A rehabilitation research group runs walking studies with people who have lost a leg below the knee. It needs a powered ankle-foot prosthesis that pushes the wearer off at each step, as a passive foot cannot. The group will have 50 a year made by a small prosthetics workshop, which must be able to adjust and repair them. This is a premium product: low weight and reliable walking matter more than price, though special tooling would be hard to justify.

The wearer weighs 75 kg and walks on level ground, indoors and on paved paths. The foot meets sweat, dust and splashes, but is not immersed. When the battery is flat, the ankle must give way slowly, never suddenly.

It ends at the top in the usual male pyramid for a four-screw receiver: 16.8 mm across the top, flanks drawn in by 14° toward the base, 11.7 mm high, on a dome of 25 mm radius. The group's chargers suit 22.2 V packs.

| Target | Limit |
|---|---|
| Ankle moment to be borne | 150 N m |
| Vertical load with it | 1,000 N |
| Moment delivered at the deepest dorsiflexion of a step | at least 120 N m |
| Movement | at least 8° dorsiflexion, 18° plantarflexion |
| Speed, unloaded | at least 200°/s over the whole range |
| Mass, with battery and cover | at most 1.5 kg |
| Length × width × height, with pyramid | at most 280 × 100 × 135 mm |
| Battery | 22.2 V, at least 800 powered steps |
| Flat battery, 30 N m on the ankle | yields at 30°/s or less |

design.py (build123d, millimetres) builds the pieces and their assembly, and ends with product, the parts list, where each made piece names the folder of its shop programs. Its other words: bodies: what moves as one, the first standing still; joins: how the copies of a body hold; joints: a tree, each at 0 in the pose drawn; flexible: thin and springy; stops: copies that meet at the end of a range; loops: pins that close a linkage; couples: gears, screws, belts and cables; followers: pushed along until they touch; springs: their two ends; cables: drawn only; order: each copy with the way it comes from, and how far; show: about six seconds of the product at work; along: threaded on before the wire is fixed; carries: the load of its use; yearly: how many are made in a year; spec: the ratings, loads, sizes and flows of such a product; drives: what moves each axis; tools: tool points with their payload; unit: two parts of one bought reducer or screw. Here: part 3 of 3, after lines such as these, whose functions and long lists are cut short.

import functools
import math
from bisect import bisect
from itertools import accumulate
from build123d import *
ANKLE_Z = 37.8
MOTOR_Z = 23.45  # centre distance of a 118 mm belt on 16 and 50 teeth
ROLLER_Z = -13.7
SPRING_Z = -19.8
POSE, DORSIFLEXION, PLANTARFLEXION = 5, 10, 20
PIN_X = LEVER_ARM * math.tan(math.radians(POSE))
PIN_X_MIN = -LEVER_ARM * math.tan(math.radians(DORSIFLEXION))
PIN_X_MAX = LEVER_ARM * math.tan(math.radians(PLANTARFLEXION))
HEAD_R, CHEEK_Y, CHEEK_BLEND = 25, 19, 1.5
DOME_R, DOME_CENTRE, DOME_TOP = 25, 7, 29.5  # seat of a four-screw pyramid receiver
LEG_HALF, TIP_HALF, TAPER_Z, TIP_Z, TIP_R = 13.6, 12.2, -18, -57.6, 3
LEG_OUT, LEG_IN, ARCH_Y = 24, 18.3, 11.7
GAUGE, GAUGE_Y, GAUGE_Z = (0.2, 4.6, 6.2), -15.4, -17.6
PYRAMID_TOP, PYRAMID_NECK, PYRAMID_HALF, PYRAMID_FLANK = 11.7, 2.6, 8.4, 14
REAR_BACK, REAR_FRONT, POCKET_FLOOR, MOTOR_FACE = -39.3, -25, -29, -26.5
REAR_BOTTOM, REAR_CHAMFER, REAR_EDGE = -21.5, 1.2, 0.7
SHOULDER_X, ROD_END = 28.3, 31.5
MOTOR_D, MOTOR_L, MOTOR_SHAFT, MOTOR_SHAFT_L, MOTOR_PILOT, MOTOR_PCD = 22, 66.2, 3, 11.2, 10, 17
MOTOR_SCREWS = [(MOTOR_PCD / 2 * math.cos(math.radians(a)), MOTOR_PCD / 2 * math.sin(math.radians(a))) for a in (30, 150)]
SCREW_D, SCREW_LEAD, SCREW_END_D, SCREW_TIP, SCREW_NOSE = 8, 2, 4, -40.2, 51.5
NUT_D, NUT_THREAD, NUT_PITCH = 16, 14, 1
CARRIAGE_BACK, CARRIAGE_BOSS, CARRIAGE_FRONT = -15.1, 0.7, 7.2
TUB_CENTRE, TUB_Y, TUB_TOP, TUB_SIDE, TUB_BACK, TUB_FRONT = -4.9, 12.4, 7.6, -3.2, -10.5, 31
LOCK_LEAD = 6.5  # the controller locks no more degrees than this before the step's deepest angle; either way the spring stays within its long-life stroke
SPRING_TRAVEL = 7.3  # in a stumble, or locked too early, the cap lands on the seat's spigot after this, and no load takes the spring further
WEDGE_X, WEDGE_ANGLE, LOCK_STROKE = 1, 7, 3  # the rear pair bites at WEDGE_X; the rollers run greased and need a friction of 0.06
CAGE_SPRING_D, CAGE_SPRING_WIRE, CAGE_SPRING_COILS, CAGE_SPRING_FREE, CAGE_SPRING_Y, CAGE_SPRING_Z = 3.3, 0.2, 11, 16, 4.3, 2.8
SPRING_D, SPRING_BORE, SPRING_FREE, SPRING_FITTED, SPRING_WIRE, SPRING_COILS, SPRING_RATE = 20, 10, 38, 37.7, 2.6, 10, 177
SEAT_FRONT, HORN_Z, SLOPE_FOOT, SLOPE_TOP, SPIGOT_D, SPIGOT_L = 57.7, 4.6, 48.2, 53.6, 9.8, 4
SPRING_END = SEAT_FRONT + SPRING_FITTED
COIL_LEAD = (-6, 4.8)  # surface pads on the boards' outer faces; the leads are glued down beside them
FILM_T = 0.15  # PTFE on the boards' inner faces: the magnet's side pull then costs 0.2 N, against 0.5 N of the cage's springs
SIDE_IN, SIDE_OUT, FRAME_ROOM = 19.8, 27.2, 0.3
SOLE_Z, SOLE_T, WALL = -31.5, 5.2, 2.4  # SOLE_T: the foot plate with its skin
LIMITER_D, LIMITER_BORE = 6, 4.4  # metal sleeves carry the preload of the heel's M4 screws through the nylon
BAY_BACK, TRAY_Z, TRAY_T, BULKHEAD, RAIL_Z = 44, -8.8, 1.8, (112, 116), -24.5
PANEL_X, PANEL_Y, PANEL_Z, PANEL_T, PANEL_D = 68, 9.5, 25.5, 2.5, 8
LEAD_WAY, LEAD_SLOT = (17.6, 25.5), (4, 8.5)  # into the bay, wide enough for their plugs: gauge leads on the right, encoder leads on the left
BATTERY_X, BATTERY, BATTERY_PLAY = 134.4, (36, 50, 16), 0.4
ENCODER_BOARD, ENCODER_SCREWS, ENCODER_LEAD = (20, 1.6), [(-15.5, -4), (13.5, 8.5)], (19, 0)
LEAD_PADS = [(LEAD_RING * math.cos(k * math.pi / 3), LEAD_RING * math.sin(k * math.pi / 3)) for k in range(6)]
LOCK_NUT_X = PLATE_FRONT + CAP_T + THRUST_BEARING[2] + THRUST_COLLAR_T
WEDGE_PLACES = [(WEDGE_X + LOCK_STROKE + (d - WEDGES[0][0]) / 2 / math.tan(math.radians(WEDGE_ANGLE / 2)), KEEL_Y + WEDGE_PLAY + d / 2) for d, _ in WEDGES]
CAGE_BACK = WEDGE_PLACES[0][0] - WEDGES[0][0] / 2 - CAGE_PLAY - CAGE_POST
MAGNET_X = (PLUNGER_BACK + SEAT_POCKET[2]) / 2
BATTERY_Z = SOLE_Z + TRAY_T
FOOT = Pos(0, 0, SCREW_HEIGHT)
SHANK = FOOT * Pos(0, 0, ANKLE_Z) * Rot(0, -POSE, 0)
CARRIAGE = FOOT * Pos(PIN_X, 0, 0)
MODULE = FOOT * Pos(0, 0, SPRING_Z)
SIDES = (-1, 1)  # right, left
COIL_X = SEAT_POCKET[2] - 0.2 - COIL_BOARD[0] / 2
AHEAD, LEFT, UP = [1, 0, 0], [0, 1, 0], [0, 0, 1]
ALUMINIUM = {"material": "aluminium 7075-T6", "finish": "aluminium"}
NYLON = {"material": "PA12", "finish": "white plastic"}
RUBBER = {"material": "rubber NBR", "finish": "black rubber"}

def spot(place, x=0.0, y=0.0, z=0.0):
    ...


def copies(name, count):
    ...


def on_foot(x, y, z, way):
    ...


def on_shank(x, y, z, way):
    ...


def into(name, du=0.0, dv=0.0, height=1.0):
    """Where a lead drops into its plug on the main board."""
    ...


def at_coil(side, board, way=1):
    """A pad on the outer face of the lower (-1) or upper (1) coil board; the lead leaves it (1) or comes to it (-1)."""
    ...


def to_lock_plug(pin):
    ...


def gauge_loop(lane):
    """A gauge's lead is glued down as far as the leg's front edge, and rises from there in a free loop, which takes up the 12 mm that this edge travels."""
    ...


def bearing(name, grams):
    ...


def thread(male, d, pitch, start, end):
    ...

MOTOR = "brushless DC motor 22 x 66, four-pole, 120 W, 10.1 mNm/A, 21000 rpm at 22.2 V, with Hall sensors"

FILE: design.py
BALL_SCREW = "ball screw and nut 8 x 2, ends machined, nut with M14 x 1 nose, 2.0 kN"
PIVOT = "full-complement ball bearing 6900, 10 x 22 x 6, sealed, 1.9 kN static"
RADIAL = "miniature ball bearing MR105, 5 x 10 x 4, shielded"
MOTOR_TAIL = MOTOR_FACE + MOTOR_L
PACK_LEAD_X = BATTERY_X - BATTERY[0] / 2 + 3

cables = [
    *[{"d": 1.4, "finish": f"{colour} rubber", "through": [on_foot(MOTOR_TAIL, y, MOTOR_Z - 4, (1, 0, 0)), on_foot(BAY_BACK + 5, y, MOTOR_Z - 4.5, (1, 0.2, -0.1)), into("J3", 0, 1.4 * y, 8), into("J3", 0, 1.4 * y)]}
      for y, colour in ((-2.5, "red"), (0, "black"), (2.5, "white"))],
    {"d": 2, "finish": "grey rubber", "through": [on_foot(MOTOR_TAIL, -2, MOTOR_Z - 0.5, (1, 0, 0)), on_foot(BAY_BACK + 2, -2.5, MOTOR_Z - 0.7, (1, -0.2, 0)), on_foot(53, -13, 22, (0.1, -1, -0.2)), on_foot(62, -24, 15, (1, -0.1, -0.4)), into("J4")]},
    *[{"d": 0.6, "finish": "dark brown rubber", "through": [
        on_shank(-LEG_HALF - GAUGE[0] - 0.3, GAUGE_Y - 1.5, GAUGE_Z + dz, (-0.5, -1, 0)), on_shank(-LEG_HALF + 0.3, -CHEEK_Y - out, GAUGE_Z + dz, (1, -0.2, 0)), on_shank(LEG_HALF - 0.5, -CHEEK_Y - 0.9, GAUGE_Z + dz / 3 - 0.2, (1, 0, 0)),
        *gauge_loop(lane)]} for lane, dz, out in ((0, -1, 1.3), (1, 0.8, 0.7))],
    *[{"d": 0.6, "finish": "dark brown rubber", "through": [on_shank(LEG_HALF + GAUGE[0] + 0.3, GAUGE_Y - 1.5, GAUGE_Z + dz, (1, -0.3, 0.5)), *gauge_loop(lane)]} for lane, dz in ((2, -2), (3, -0.5))],
    *[{"d": 0.6, "finish": "grey rubber", "through": [
        on_foot(ENCODER_LEAD[0] + u, SIDE_OUT, ANKLE_Z + v, (-u / 8, -1, -v / 5)), on_foot(ENCODER_LEAD[0] + u / 3, SIDE_OUT - 4.5, ANKLE_Z + v / 3, (0.2, -1, 0)),
        on_foot(23.5, 18.2 + u / 3.5, ANKLE_Z - 1 + v / 3.5, (1, -0.1, -0.4)), on_foot(27.8 + v / 3.5, 18.2 + u / 3.5, 30.5, (0.4, 0, -1)),
        *(on_foot(x, y + u / 3.5, z + v / 3.5, (1, 0, fall)) for x, y, z, fall in ((35, 18.2, LEAD_WAY[1], 0), (BAY_BACK + 1, *LEAD_WAY, 0), (72, 17.5, 17, -0.4))), into("J6", k - 2.5)]} for k, (u, v) in enumerate(LEAD_PADS)],
    {"d": 1.2, "finish": "red rubber", "through": [at_coil(-1, -1), on_foot(44.5, 1, -28.8, (0.3, 1, 0)), on_foot(47.5, 10.5, -28, (0.4, 1, 0.3)), on_foot(51.5, 15.6, SPRING_Z, (0.2, 0, 1)), *to_lock_plug(-1)]},
    {"d": 1.2, "finish": "white rubber", "through": [at_coil(1, -1), on_foot(COIL_X + COIL_LEAD[0], 10, -28, (0, 1, 0)), on_foot(COIL_X + COIL_LEAD[0], 15.6, SPRING_Z, (0, 0, 1)),
                                                     on_foot(COIL_X + COIL_LEAD[0], 4, SPRING_Z + 10, (0, -1, 0)), at_coil(-1, 1, -1)]},
    {"d": 1.2, "finish": "black rubber", "through": [at_coil(1, 1), on_foot(46, 9.5, SPRING_Z + 7.5, (0.8, 1, 0.1)), *to_lock_plug(1)]},
    *[{"d": 1.8, "finish": f"{colour} rubber", "through": [on_foot(PACK_LEAD_X, y, BATTERY_Z + BATTERY[2], (0, 0, 1)), on_foot(BULKHEAD[0] + 2, y, -3, (-1, 0, 0.8)), on_foot(100, y - 4, 5, (-1, -0.3, 0.3)),
                                                           on_foot(68, y / 2 - 14.5, 17 - y / 4, (-1, 0, 0.2)), into("J1", 0, 1.25 * (y + 6), 10), into("J1", 0, 1.25 * (y + 6))]}
      for y, colour in ((-4, "red"), (-8, "black"))],
    *[{"d": 1, "finish": f"{colour} rubber", "through": [on_foot(PANEL_X, PANEL_Y + y, PANEL_Z - 13, (0.3, 0, -1)), on_foot(82, 6 + y, 8, (1, 0, 0)), on_foot(106, 5 + y, 3, (1, 0, -0.3)), on_foot(BULKHEAD[0] + 2, 5 + y, -2, (1, 0, -0.8)),
                                                         on_foot(PACK_LEAD_X, 5 + y, BATTERY_Z + BATTERY[2], (0, 0, -1))]} for y, colour in ((-1.5, "red"), (1.5, "black"))],
    *[{"d": 1, "finish": "blue rubber", "through": [on_foot(PANEL_X, y - PANEL_Y, PANEL_Z - 15, (0.6, 0, -1)), on_foot(80 - y, 0, 10.5, (1, 1, 0.1)), on_foot(90 - y / 2, 15, 7.5, (0.6, 1, -0.3)), into("J2", -y / 2)]} for y in (-1.8, 1.8)],
]

product = {
    "name": "Powered ankle-foot prosthesis",
    "yearly": 50,
    "pieces": {
        "Lever": {"folder": "lever", **ALUMINIUM},
        "Pyramid": {"folder": "pyramid", "material": "stainless steel 420", "finish": "chrome"},
        "Rear frame": {"folder": "rear_frame", **ALUMINIUM},
        "Front frame": {"folder": "front_frame", **ALUMINIUM},
        "Side frame right": {"folder": "side_frame_right", **ALUMINIUM},
        "Side frame left": {"folder": "side_frame_left", **ALUMINIUM},
        "Bearing cap": {"folder": "bearing_cap", "material": "bearing steel 100Cr6", "finish": "grey steel"},
        "Thrust collar": {"folder": "thrust_collar", "material": "bearing steel 100Cr6", "finish": "grey steel"},
        "Motor pulley": {"folder": "motor_pulley", "material": "stainless steel 303", "finish": "stainless steel"},
        "Screw pulley": {"folder": "screw_pulley", **ALUMINIUM},
        "Nut carriage": {"folder": "nut_carriage", "material": "bearing steel 100Cr6", "finish": "grey steel"},
        "Drive roller": {"folder": "drive_roller", "material": "phosphor bronze", "finish": "#e39a12 bronze"},
        "Stop pad": {"folder": "stop_pad", "material": "TPU", "finish": "black rubber"},  # polyurethane, 95 Shore A
        "Bumper": {"folder": "bumper", **RUBBER},
        "Spring buffer": {"folder": "spring_buffer", **RUBBER},
        "Battery pad": {"folder": "battery_pad", "material": "foam", "finish": "dark grey plastic"},
        "Spring carriage": {"folder": "spring_carriage", "material": "bearing steel 100Cr6", "finish": "grey steel"},
        "Tie rod": {"folder": "tie_rod", "material": "alloy steel 42CrMo4", "finish": "bright steel"},
        "Roller cage": {"folder": "roller_cage", "material": "acetal (POM)", "finish": "dark grey plastic"},
        "Cage spring": {"folder": "cage_spring", "material": "stainless steel 304", "finish": "stainless steel"},
        "Spring seat": {"folder": "spring_seat", **ALUMINIUM},
        "Spring cap": {"folder": "spring_cap", **ALUMINIUM},
        "Back iron": {"folder": "back_iron", "material": "steel DC01", "finish": "zinc steel"},
        "Lock plunger": {"folder": "lock_plunger", "material": "phenolic laminate", "finish": "dark brown plastic"},
        "Coil board": {"folder": "coil_board", "material": "FR4", "finish": "green plastic"},
        "Main board": {"folder": "main_board", "material": "FR4", "finish": "green plastic"},
        "Encoder board": {"folder": "encoder_board", "material": "FR4", "finish": "green plastic"},
        "Shell right": {"folder": "shell_right", **NYLON},
        "Shell left": {"folder": "shell_left", **NYLON},
        "Lid": {"folder": "lid", **NYLON},
        "Encoder cap": {"folder": "encoder_cap", **NYLON},
        "Lead bush": {"folder": "lead_bush", **NYLON},
        "Guard": {"folder": "guard", "material": "PC", "finish": "clear"},
        "Foot plate": {"folder": "foot_plate", "material": "carbon fibre laminate", "finish": "black plastic"},  # at least 500 MPa in bending, lengthwise
        "Plate skin": {"folder": "plate_skin", "material": "FR4", "finish": "#b9bd7a plastic"},
        "Screw ring": {"folder": "screw_ring", "material": "FR4", "finish": "#b9bd7a plastic"},
        "Foot cover": {"folder": "foot_cover", "material": "foam", "finish": "#d9cfc4 plastic"},  # integral-skin polyurethane
        "Motor stator": {"bought": MOTOR, "material": "steel", "finish": "bright steel", "grams": 145, "threads": [thread(False, 2, 0.4, (0, y, z), (3.6, y, z)) for y, z in MOTOR_SCREWS]},
        "Motor rotor": {"bought": MOTOR, "material": "steel", "finish": "bright steel", "grams": 30},
        "Belt": {"bought": "timing belt round-tooth 2 mm, 6 wide, endless, 118 long, 59 teeth", "material": "rubber", "finish": "black rubber", "grams": 1, "flexible": True},
        "Ball screw": {"bought": BALL_SCREW, "material": "bearing steel", "finish": "blackened steel", "grams": 25, "threads": [thread(True, 5, 0.8, (LOCK_NUT_X - 1, 0, 0), (SCREW_NOSE, 0, 0))]},
        "Ball nut": {"bought": BALL_SCREW, "material": "bearing steel", "finish": "dark grey steel", "grams": 22, "threads": [thread(True, NUT_THREAD, NUT_PITCH, (CARRIAGE_BOSS, 0, 0), (CARRIAGE_FRONT - 0.2, 0, 0))]},
        "Ankle bearing inner": {**bearing(PIVOT, 3), "finish": "blackened steel"},
        "Ankle bearing outer": {**bearing(PIVOT, 7), "finish": "blackened steel"},
        "Rear bearing inner": {**bearing("BEARING 695", 0.7), "finish": "blackened steel"},
        "Rear bearing outer": {**bearing("BEARING 695", 1.7), "finish": "blackened steel"},
        "Front bearing inner": {**bearing(RADIAL, 0.4), "finish": "bright steel"},
        "Front bearing outer": {**bearing(RADIAL, 0.9), "finish": "bright steel"},
        "Thrust bearing": {**bearing("axial needle roller and cage AXK 0515, 5 x 15 x 2, 4.75 kN dynamic, 9.2 kN static", 0.8), "finish": "bright steel"},
        "Guide rod": {"bought": "hardened dowel pin 4 m6 x 60, steel, ISO 8734", "material": "hardened steel", "finish": "chrome", "grams": 5.9},
        "Guide bush": {"bought": "plain sleeve bush 4 x 6 x 8, dry-running bearing polymer", "material": "plastic", "finish": "#d6d020 plastic", "grams": 0.2},
        "Wedge roller": {"bought": "cylindrical bearing roller 6 x 8, hardened and ground", "material": "bearing steel", "finish": "bright steel", "grams": 1.8},
        "Front wedge roller": {"bought": "cylindrical bearing roller 7 x 7, hardened and ground", "material": "bearing steel", "finish": "bright steel", "grams": 2.1},
        "Slide film": {"bought": f"self-adhesive glass-cloth tape with a PTFE face, {FILM_T} thick", "material": "glass cloth", "finish": "#b59a6a plastic", "grams": 0.05},
        "Die spring": {"bought": f"die spring 20 x 10 x {SPRING_FREE} free length, extra heavy, {SPRING_RATE} N/mm, ISO 10243", "material": "spring steel", "finish": "#c9dc28 paint", "grams": 46},
        "Lock magnet": {"bought": "neodymium block magnet 9 x 10 x 4, N42, made to size, two poles on each face", "material": "neodymium", "finish": "nickel", "grams": 2.7},
        "Encoder magnet": {"bought": "MAGNET 6x2.5"},
        "Strain gauge": {"bought": "foil strain gauge 350 ohm, 3 mm grid, with leads", "material": "polyimide", "finish": "#f5d750 plastic", "grams": 0.01},
        "Battery": {"bought": "lithium polymer battery pack 6S 22.2 V 0.35 Ah 60C, with protection board, balancer and thermistor", "material": "plastic", "finish": "blue plastic", "grams": 62},
        "Power button": {"bought": "latching push button switch 8 mm, panel, 30 V 1 A", "material": "steel", "finish": "stainless steel", "grams": 3, "threads": [thread(True, PANEL_D, 0.75, (0, 0, 0), (0, 0, -9))]},
        "Charge socket": {"bought": "DC barrel socket, panel 5.5 x 2.1, M8, 30 V 1 A", "material": "brass", "finish": "nickel", "grams": 3, "threads": [thread(True, PANEL_D, 0.75, (0, 0, 0), (0, 0, -8))]},
        "Socket cap": {"bought": "rubber sealing cap for a 5.5 x 2.1 barrel socket", "material": "rubber", "finish": "black rubber", "grams": 0.3},
        "Heel limiter": {"bought": f"split compression limiter for M4, {LIMITER_D} x {REAR_BOTTOM - SOLE_Z:g}, zinc-plated steel", "material": "steel", "finish": "zinc steel", "grams": 1},
        "Panel nut": {"bought": "panel nut M8 x 0.75, 11 across flats", "material": "brass", "finish": "nickel", "grams": 0.9, "threads": [thread(False, PANEL_D, 0.75, (0, 0, 0), (0, 0, 2))]},
        "Lock nut": {"bought": "ISO7040 M5"},
        "Rod nut": {"bought": "ISO10511 M3"},
        "Dowel": {"bought": "ISO2338 2x6"},
        "Dome screw": {"bought": "ISO4762 M8x20", "finish": "blackened steel"},
        "Motor screw": {"bought": "ISO4762 M2x5", "finish": "blackened steel"},
        "Set screw": {"bought": "ISO4026 M2x4", "finish": "blackened steel"},
        "Pulley screw": {"bought": "ISO4026 M2x2.5", "finish": "blackened steel"},
        "Hub screw": {"bought": "ISO4026 M2x2", "finish": "blackened steel"},
        "Cap screw": {"bought": "ISO7380 M2.5x8"},
        "Bar screw": {"bought": "ISO7380 M4x16"},
        "Side screw": {"bought": "ISO7380 M3x16"},
        "Shell screw": {"bought": "ISO7380 M2.5x8"},
        "Sole screw": {"bought": "ISO10642 M4x20"},
        "Forefoot screw": {"bought": "ISO10642 M4x12"},
        "Forefoot insert": {"bought": "INSERT M4x6"},
        "Board screw": {"bought": "ISO7380 M2.5x6"},
        "Board insert": {"bought": "INSERT M2.5x4"},
        "Lid screw": {"bought": "ISO7380 M2.5x8"},
        "Lid insert": {"bought": "INSERT M2.5x4"},
        "Encoder screw": {"bought": "ISO4762 M2x8"},
        "Guard screw": {"bought": "ISO4762 M2x5"},  # with a nylon patch, and put in dry
    },
    "bodies": {
        "foot": ["Front frame-1"],
        "shank": ["Lever-1", "Pyramid-1", "Dome screw-1", "Encoder magnet-1", *copies("Strain gauge", 2), *copies("Ankle bearing inner", 2)],
        "nut carriage": ["Nut carriage-1", "Ball nut-1", *copies("Guide bush", 4)],
        "right roller": ["Drive roller-1"],
        "left roller": ["Drive roller-2"],
        "screw": ["Ball screw-1", "Screw pulley-1", "Hub screw-1", "Rear bearing inner-1", "Front bearing inner-1", *copies("Thrust bearing", 2), *copies("Thrust collar", 2), "Lock nut-1"],
        "rotor": ["Motor rotor-1", "Motor pulley-1", "Pulley screw-1"],
        "spring carriage": ["Spring carriage-1", "Tie rod-1", "Spring cap-1", *copies("Rod nut", 2)],
        "cage": ["Roller cage-1", *copies("Wedge roller", 2), *copies("Front wedge roller", 2)],
        "plunger": ["Lock plunger-1", "Lock magnet-1"],
    },
    "joins": [
        *[[gauge_copy, "Lever-1", "glue"] for gauge_copy in copies("Strain gauge", 2)],
        ["Encoder magnet-1", "Lever-1", "glue"],
        # inner rings, dowels, bushes and limiters get their grip from their catalogue tolerances, and are drawn at their nominal sizes
        *[[ring, "Lever-1", "press"] for ring in copies("Ankle bearing inner", 2)],
        *[join for k, half in ((1, "right"), (2, "left")) for join in ([f"Bumper-{k}", f"Side frame {half}-1", "glue"], [f"Heel limiter-{k}", f"Shell {half}-1", "press"])],
        *[[hub, "Ball screw-1", "glue"] for hub in ("Screw pulley-1", "Thrust collar-1")],  # retaining compound
        *[[guide, "Front frame-1", "press"] for guide in copies("Guide rod", 2) + copies("Dowel", 2)],
        *[[liner, "Nut carriage-1", "press"] for liner in copies("Guide bush", 4)],
        *[[buffer, "Rear frame-1", "glue"] for buffer in copies("Stop pad", 2)],
        *[join for k in (1, 2) for join in ([f"Back iron-{k}", "Spring seat-1", "glue"], [f"Coil board-{k}", f"Back iron-{k}", "glue"], [f"Slide film-{k}", f"Coil board-{k}", "glue"])],
        ["Lead bush-1", "Side frame left-1", "glue"],
        ["Spring buffer-1", "Spring seat-1", "glue"],
        ["Battery pad-1", "Lid-1", "glue"],
        *[[insulator, "Foot plate-1", "glue"] for insulator in ["Plate skin-1", *copies("Screw ring", 6)]],
        ["Socket cap-1", "Charge socket-1", "press"],
        ["Lock magnet-1", "Lock plunger-1", "glue"],
        # the inserts are knurled and set hot
        *[[f"{name} insert-{k}", f"Shell {half}-1", "press"] for name, half, numbers in (("Forefoot", "left", [1]), ("Forefoot", "right", [2]), ("Board", "right", [1, 3]), ("Board", "left", [2, 4]),
                                                                                       ("Lid", "left", [1, 2]), ("Lid", "right", [3])) for k in numbers],
        ["Foot cover-1", "Foot plate-1", "snap"],
    ],
    "joints": [
        {"name": "ankle", "type": "hinge", "on": "foot", "moves": "shank", "at": spot(SHANK), "axis": LEFT, "range": [POSE - PLANTARFLEXION, POSE + DORSIFLEXION]},
        {"name": "nut", "type": "slide", "on": "foot", "moves": "nut carriage", "at": spot(CARRIAGE), "axis": AHEAD, "range": [PIN_X_MIN - PIN_X, PIN_X_MAX - PIN_X]},
        *[{"name": f"{name} roller", "type": "hinge", "on": "nut carriage", "moves": f"{name} roller", "at": spot(CARRIAGE, 0, side * (LEG_IN + LEG_OUT) / 2, ROLLER_Z), "axis": LEFT} for side, name in zip(SIDES, ("right", "left"))],
        {"name": "screw", "type": "hinge", "on": "foot", "moves": "screw", "at": spot(FOOT, SHOULDER_X), "axis": AHEAD},
        {"name": "motor", "type": "hinge", "on": "foot", "moves": "rotor", "at": spot(FOOT, MOTOR_FACE, 0, MOTOR_Z), "axis": AHEAD},
        {"name": "spring", "type": "slide", "on": "foot", "moves": "spring carriage", "at": spot(MODULE, 10), "axis": AHEAD, "range": [-SPRING_TRAVEL, 0]},
        {"name": "cage", "type": "slide", "on": "spring carriage", "moves": "cage", "at": spot(MODULE, WEDGE_PLACES[0][0], 0, 2), "axis": AHEAD, "range": [-LOCK_STROKE, 0]},
        {"name": "lock", "type": "slide", "on": "foot", "moves": "plunger", "at": spot(MODULE, MAGNET_X), "axis": AHEAD, "range": [-LOCK_STROKE, 0]},
    ],
    "loops": [{"type": "slot", "between": ["shank", "right roller"], "at": spot(CARRIAGE, 0, -(LEG_IN + LEG_OUT) / 2, ROLLER_Z), "axis": LEFT, "along": spot(Rot(0, -POSE, 0), 0, 0, 1)}],
    "couples": [
        {"follows": "screw", "drive": "nut", "ratio": -360 / SCREW_LEAD, "between": ["Ball screw-1", "Ball nut-1"], "unit": True},
        {"follows": "motor", "drive": "screw", "between": ["Motor pulley-1", "Screw pulley-1"], "belt": "Belt-1"},
    ],
    "followers": [
        {"joint": "spring", "between": ["Spring carriage-1", "Nut carriage-1"], "toward": 1},
        {"joint": "cage", "between": ["Roller cage-1", "Lock plunger-1"], "toward": 1},
    ],
    "stops": [
        {"joint": "ankle", "at": POSE + DORSIFLEXION, "between": ["Nut carriage-1", "Stop pad-1"]},
        {"joint": "ankle", "at": POSE - PLANTARFLEXION, "between": ["Lever-1", "Bumper-1"]},
        {"joint": "spring", "at": -SPRING_TRAVEL, "between": ["Spring cap-1", "Spring seat-1"]},
        {"joint": "cage", "at": -LOCK_STROKE, "between": ["Wedge roller-1", "Spring carriage-1"]},
        {"joint": "lock", "at": 0, "between": ["Lock plunger-1", "Spring seat-1"]},
    ],
    "springs": [
        {"copy": "Die spring-1", "from": ["foot", spot(MODULE, SEAT_FRONT)], "to": ["spring carriage", spot(MODULE, SPRING_END)]},
        *[{"copy": f"Cage spring-{k + 1}", "from": ["spring carriage", spot(MODULE, TUB_BACK, side * CAGE_SPRING_Y, CAGE_SPRING_Z)], "to": ["cage", spot(MODULE, CAGE_BACK, side * CAGE_SPRING_Y, CAGE_SPRING_Z)]} for k, side in enumerate(SIDES)],
    ],
    "drives": [
        {"joint": "ankle", "by": ["Motor stator-1", "Motor rotor-1"], "rated": 23, "peak": 80, "speed": 245, "brake": False},  # through 506 to 1: the speed unloaded, the peak up to 170 deg/s; the spring adds up to 71 N m
        {"joint": "lock", "by": ["Coil board-1", "Lock magnet-1"], "rated": 0.95, "peak": 4, "speed": 500},  # both boards together, rated for a tenth of the time
    ],
    "tools": [{"on": "Pyramid-1", "at": spot(SHANK, 0, 0, DOME_TOP + PYRAMID_TOP), "payload_kg": 75}],
    "cables": cables,
    "order": [
        {"group": "carriage", "steps": [
            {"put": ["Nut carriage-1"]},
            {"put": ["Guide bush-1", "Guide bush-2"], "from": [-1, 0, 0], "travel": 12},
            {"put": ["Guide bush-3", "Guide bush-4"], "from": AHEAD, "travel": 12},
            {"put": ["Ball nut-1", "Ball screw-1"], "from": [-1, 0, 0], "travel": 60}]},
        {"group": "motor", "steps": [
            {"put": ["Motor stator-1", "Motor rotor-1"]},
            {"put": ["Motor pulley-1"], "from": [-1, 0, 0], "travel": 14},
            {"put": ["Pulley screw-1"], "from": [0, 0, -1], "travel": 8}]},
        {"group": "rear", "steps": [
            {"put": ["Rear frame-1"]},
            {"put": copies("Stop pad", 2), "from": AHEAD, "travel": 10},
            {"put": ["@motor"], "from": AHEAD, "travel": 20},
            {"put": copies("Motor screw", 2), "from": [-1, 0, 0], "travel": 20}]},
        {"group": "cage", "steps": [
            {"put": ["Roller cage-1"]},
            *[{"put": [f"Front wedge roller-{k + 1}"], "from": [0, side, 0], "travel": 10} for k, side in enumerate(SIDES)],
            {"put": copies("Cage spring", 2), "from": [-1, 0, 0], "travel": 12}]},
        {"group": "lock", "steps": [
            {"put": ["Spring carriage-1"]},
            {"put": ["@cage"], "from": UP, "travel": 15},
            {"put": copies("Wedge roller", 2), "from": UP, "travel": 12},
            {"put": ["Tie rod-1"], "from": [-1, 0, 0], "travel": 135}]},
        {"group": "plunger", "steps": [
            {"put": ["Lock plunger-1"]},
            {"put": ["Lock magnet-1"], "from": [0, 0, -1], "travel": 10}]},
        *[{"group": f"coil {k}", "steps": [
            {"put": [f"Coil board-{k}"]},
            {"put": [f"Slide film-{k}"], "from": [0, 0, -way], "travel": 10},
            {"put": [f"Back iron-{k}"], "from": [0, 0, way], "travel": 10}]} for k, way in ((1, -1), (2, 1))],
        {"group": "actuator", "steps": [
            {"put": ["Spring seat-1"]},
            {"put": ["Spring buffer-1"], "from": AHEAD, "travel": 10},
            *[{"put": [f"@coil {k}"], "from": [-1, 0, 0], "travel": 20} for k in (1, 2)],
            {"put": ["@plunger"], "from": [-1, 0, 0], "travel": 20}]},
        {"group": "shank", "steps": [
            {"put": ["Lever-1"]},
            {"put": ["Pyramid-1"], "from": spot(Rot(0, -POSE, 0), 0, 0, 1), "travel": 20},
            {"put": ["Dome screw-1"], "from": spot(Rot(0, -POSE, 0), 0, 0, -1), "travel": 95},
            {"put": ["Strain gauge-1"], "from": spot(Rot(0, -POSE, 0), -1), "travel": 20},
            {"put": ["Strain gauge-2"], "from": spot(Rot(0, -POSE, 0), 1), "travel": 20},
            {"put": ["Encoder magnet-1"], "from": LEFT, "travel": 10},
            {"put": ["Ankle bearing inner-1", "Ankle bearing outer-1"], "from": [0, -1, 0], "travel": 12},
            {"put": ["Ankle bearing inner-2", "Ankle bearing outer-2"], "from": LEFT, "travel": 12}]},
        *[{"group": f"{half} frame", "steps": [
            {"put": [f"Side frame {half}-1"]},
            {"put": [f"Bumper-{k}"], "from": [0, -side, 0], "travel": 15}]} for k, half, side in ((1, "right", -1), (2, "left", 1))],
        {"group": "right half", "steps": [
            {"put": ["Shell right-1"]},
            {"put": ["Board insert-1", "Board insert-3", "Lid insert-3"], "from": UP, "travel": 50},
            {"put": ["Forefoot insert-2", "Heel limiter-1"], "from": [0, 0, -1], "travel": 12}]},
        {"group": "left half", "steps": [
            {"put": ["Shell left-1"]},
            {"put": ["Board insert-2", "Board insert-4", "Lid insert-1", "Lid insert-2"], "from": UP, "travel": 50},
            {"put": ["Forefoot insert-1", "Heel limiter-2"], "from": [0, 0, -1], "travel": 12}]},
        {"group": "plate", "steps": [
            {"put": ["Foot plate-1"]},
            {"put": ["Plate skin-1"], "from": UP, "travel": 10},
            {"put": copies("Screw ring", 6), "from": [0, 0, -1], "travel": 10}]},
        {"group": "lid", "steps": [
            {"put": ["Lid-1"]},
            {"put": ["Power button-1", "Charge socket-1"], "from": UP, "travel": 30},
            {"put": ["Socket cap-1"], "from": UP, "travel": 15},
            {"put": [*copies("Panel nut", 2), "Battery pad-1"], "from": [0, 0, -1], "travel": 20}]},
        {"put": ["Front frame-1"]},
        {"put": copies("Guide rod", 2), "from": [-1, 0, 0], "travel": 15},
        {"put": copies("Dowel", 2), "from": AHEAD, "travel": 10},
        {"put": ["@carriage"], "from": [-1, 0, 0], "travel": 80},
        {"put": ["Front bearing inner-1", "Front bearing outer-1"], "from": AHEAD, "travel": 25},
        *[{"put": [name], "from": AHEAD, "travel": 22} for name in ("Thrust collar-1", "Thrust bearing-1", "Bearing cap-1")],
        {"put": copies("Cap screw", 2), "from": AHEAD, "travel": 12},
        *[{"put": [name], "from": AHEAD, "travel": 14} for name in ("Thrust bearing-2", "Thrust collar-2", "Lock nut-1")],
        {"put": ["@rear"], "from": [-1, 0, 0], "travel": 85},
        {"put": copies("Set screw", 2)[:1], "from": [0, -1, 0], "travel": 10},
        {"put": copies("Set screw", 2)[1:], "from": LEFT, "travel": 10},
        {"put": ["Rear bearing inner-1", "Rear bearing outer-1"], "from": [-1, 0, 0], "travel": 20},
        {"put": ["Screw pulley-1"], "from": [-1, 0, 0], "travel": 16},
        {"put": ["Hub screw-1"], "from": [0, 0, -1], "travel": 5},
        {"put": ["Belt-1"], "from": [-1, 0, 0], "travel": 15},
        {"put": ["@lock"], "from": [0, 0, -1], "travel": 26},
        {"put": ["@actuator"], "from": AHEAD, "travel": 85},
        {"put": ["Die spring-1"], "from": AHEAD, "travel": 60},
        {"put": ["Spring cap-1"], "from": AHEAD, "travel": 25},
        {"put": copies("Rod nut", 2), "from": AHEAD, "travel": 15},
        {"put": ["Drive roller-1"], "from": [0, -1, 0], "travel": 12},
        {"put": ["Drive roller-2"], "from": LEFT, "travel": 12},
        {"put": ["@shank"], "from": spot(Rot(0, -POSE, 0), 0, 0, 1), "travel": 65},
        {"put": ["@left frame"], "from": LEFT, "travel": 20},
        {"put": ["@right frame"], "from": [0, -1, 0], "travel": 20},
        {"put": ["Bar screw-1", "Side screw-1"], "from": [0, -1, 0], "travel": 22},
        {"put": ["Bar screw-2", "Side screw-2"], "from": LEFT, "travel": 22},
        {"put": ["@left half"], "from": LEFT, "travel": 40},
        {"put": ["@right half"], "from": [0, -1, 0], "travel": 40},
        {"put": ["Shell screw-1"], "from": [0, -1, 0], "travel": 14},
        {"put": ["Shell screw-2"], "from": LEFT, "travel": 14},
        {"put": ["@plate"], "from": [0, 0, -1], "travel": 15},
        {"put": copies("Sole screw", 4) + copies("Forefoot screw", 2), "from": [0, 0, -1], "travel": 25},
        {"put": ["Lead bush-1"], "from": LEFT, "travel": 12},
        {"put": ["Encoder board-1"], "from": LEFT, "travel": 12},
        {"put": ["Encoder cap-1"], "from": LEFT, "travel": 12},
        {"put": copies("Encoder screw", 2), "from": LEFT, "travel": 15},
        {"put": ["Main board-1"], "from": UP, "travel": 50},
        {"put": copies("Board screw", 4), "from": UP, "travel": 50},
        {"put": ["Battery-1"], "from": UP, "travel": 40},
        {"put": ["@lid"], "from": UP, "travel": 45},
        {"put": copies("Lid screw", 3), "from": UP, "travel": 20},
        {"put": ["Guard-1"], "from": [-1, 0, 0], "travel": 90},
        {"put": copies("Guard screw", 2), "from": [-1, 0, 0], "travel": 15},
        {"put": ["Foot cover-1"], "from": [0, 0, -1], "travel": 25},
    ],
    "show": [
        {"move": {"ankle": POSE + DORSIFLEXION - LOCK_LEAD}, "seconds": 1.1},
        {"move": {"lock": -LOCK_STROKE}, "seconds": 0.4},
        {"move": {"ankle": POSE + DORSIFLEXION}, "seconds": 1.3},
        {"move": {"lock": 0}, "seconds": 0.3},
        {"move": {"ankle": POSE - PLANTARFLEXION}, "seconds": 1.5},
        {"move": {"ankle": 0}, "seconds": 1.4},
    ],
    "carries": [{"on": ["Pyramid-1"], "newtons": 1000}],
    "spec": {"grams": 1310, "volts": 22.2, "size": [252, 89, 122], "loads": [{"joint": "ankle", "newton_metres": 150}]},
}
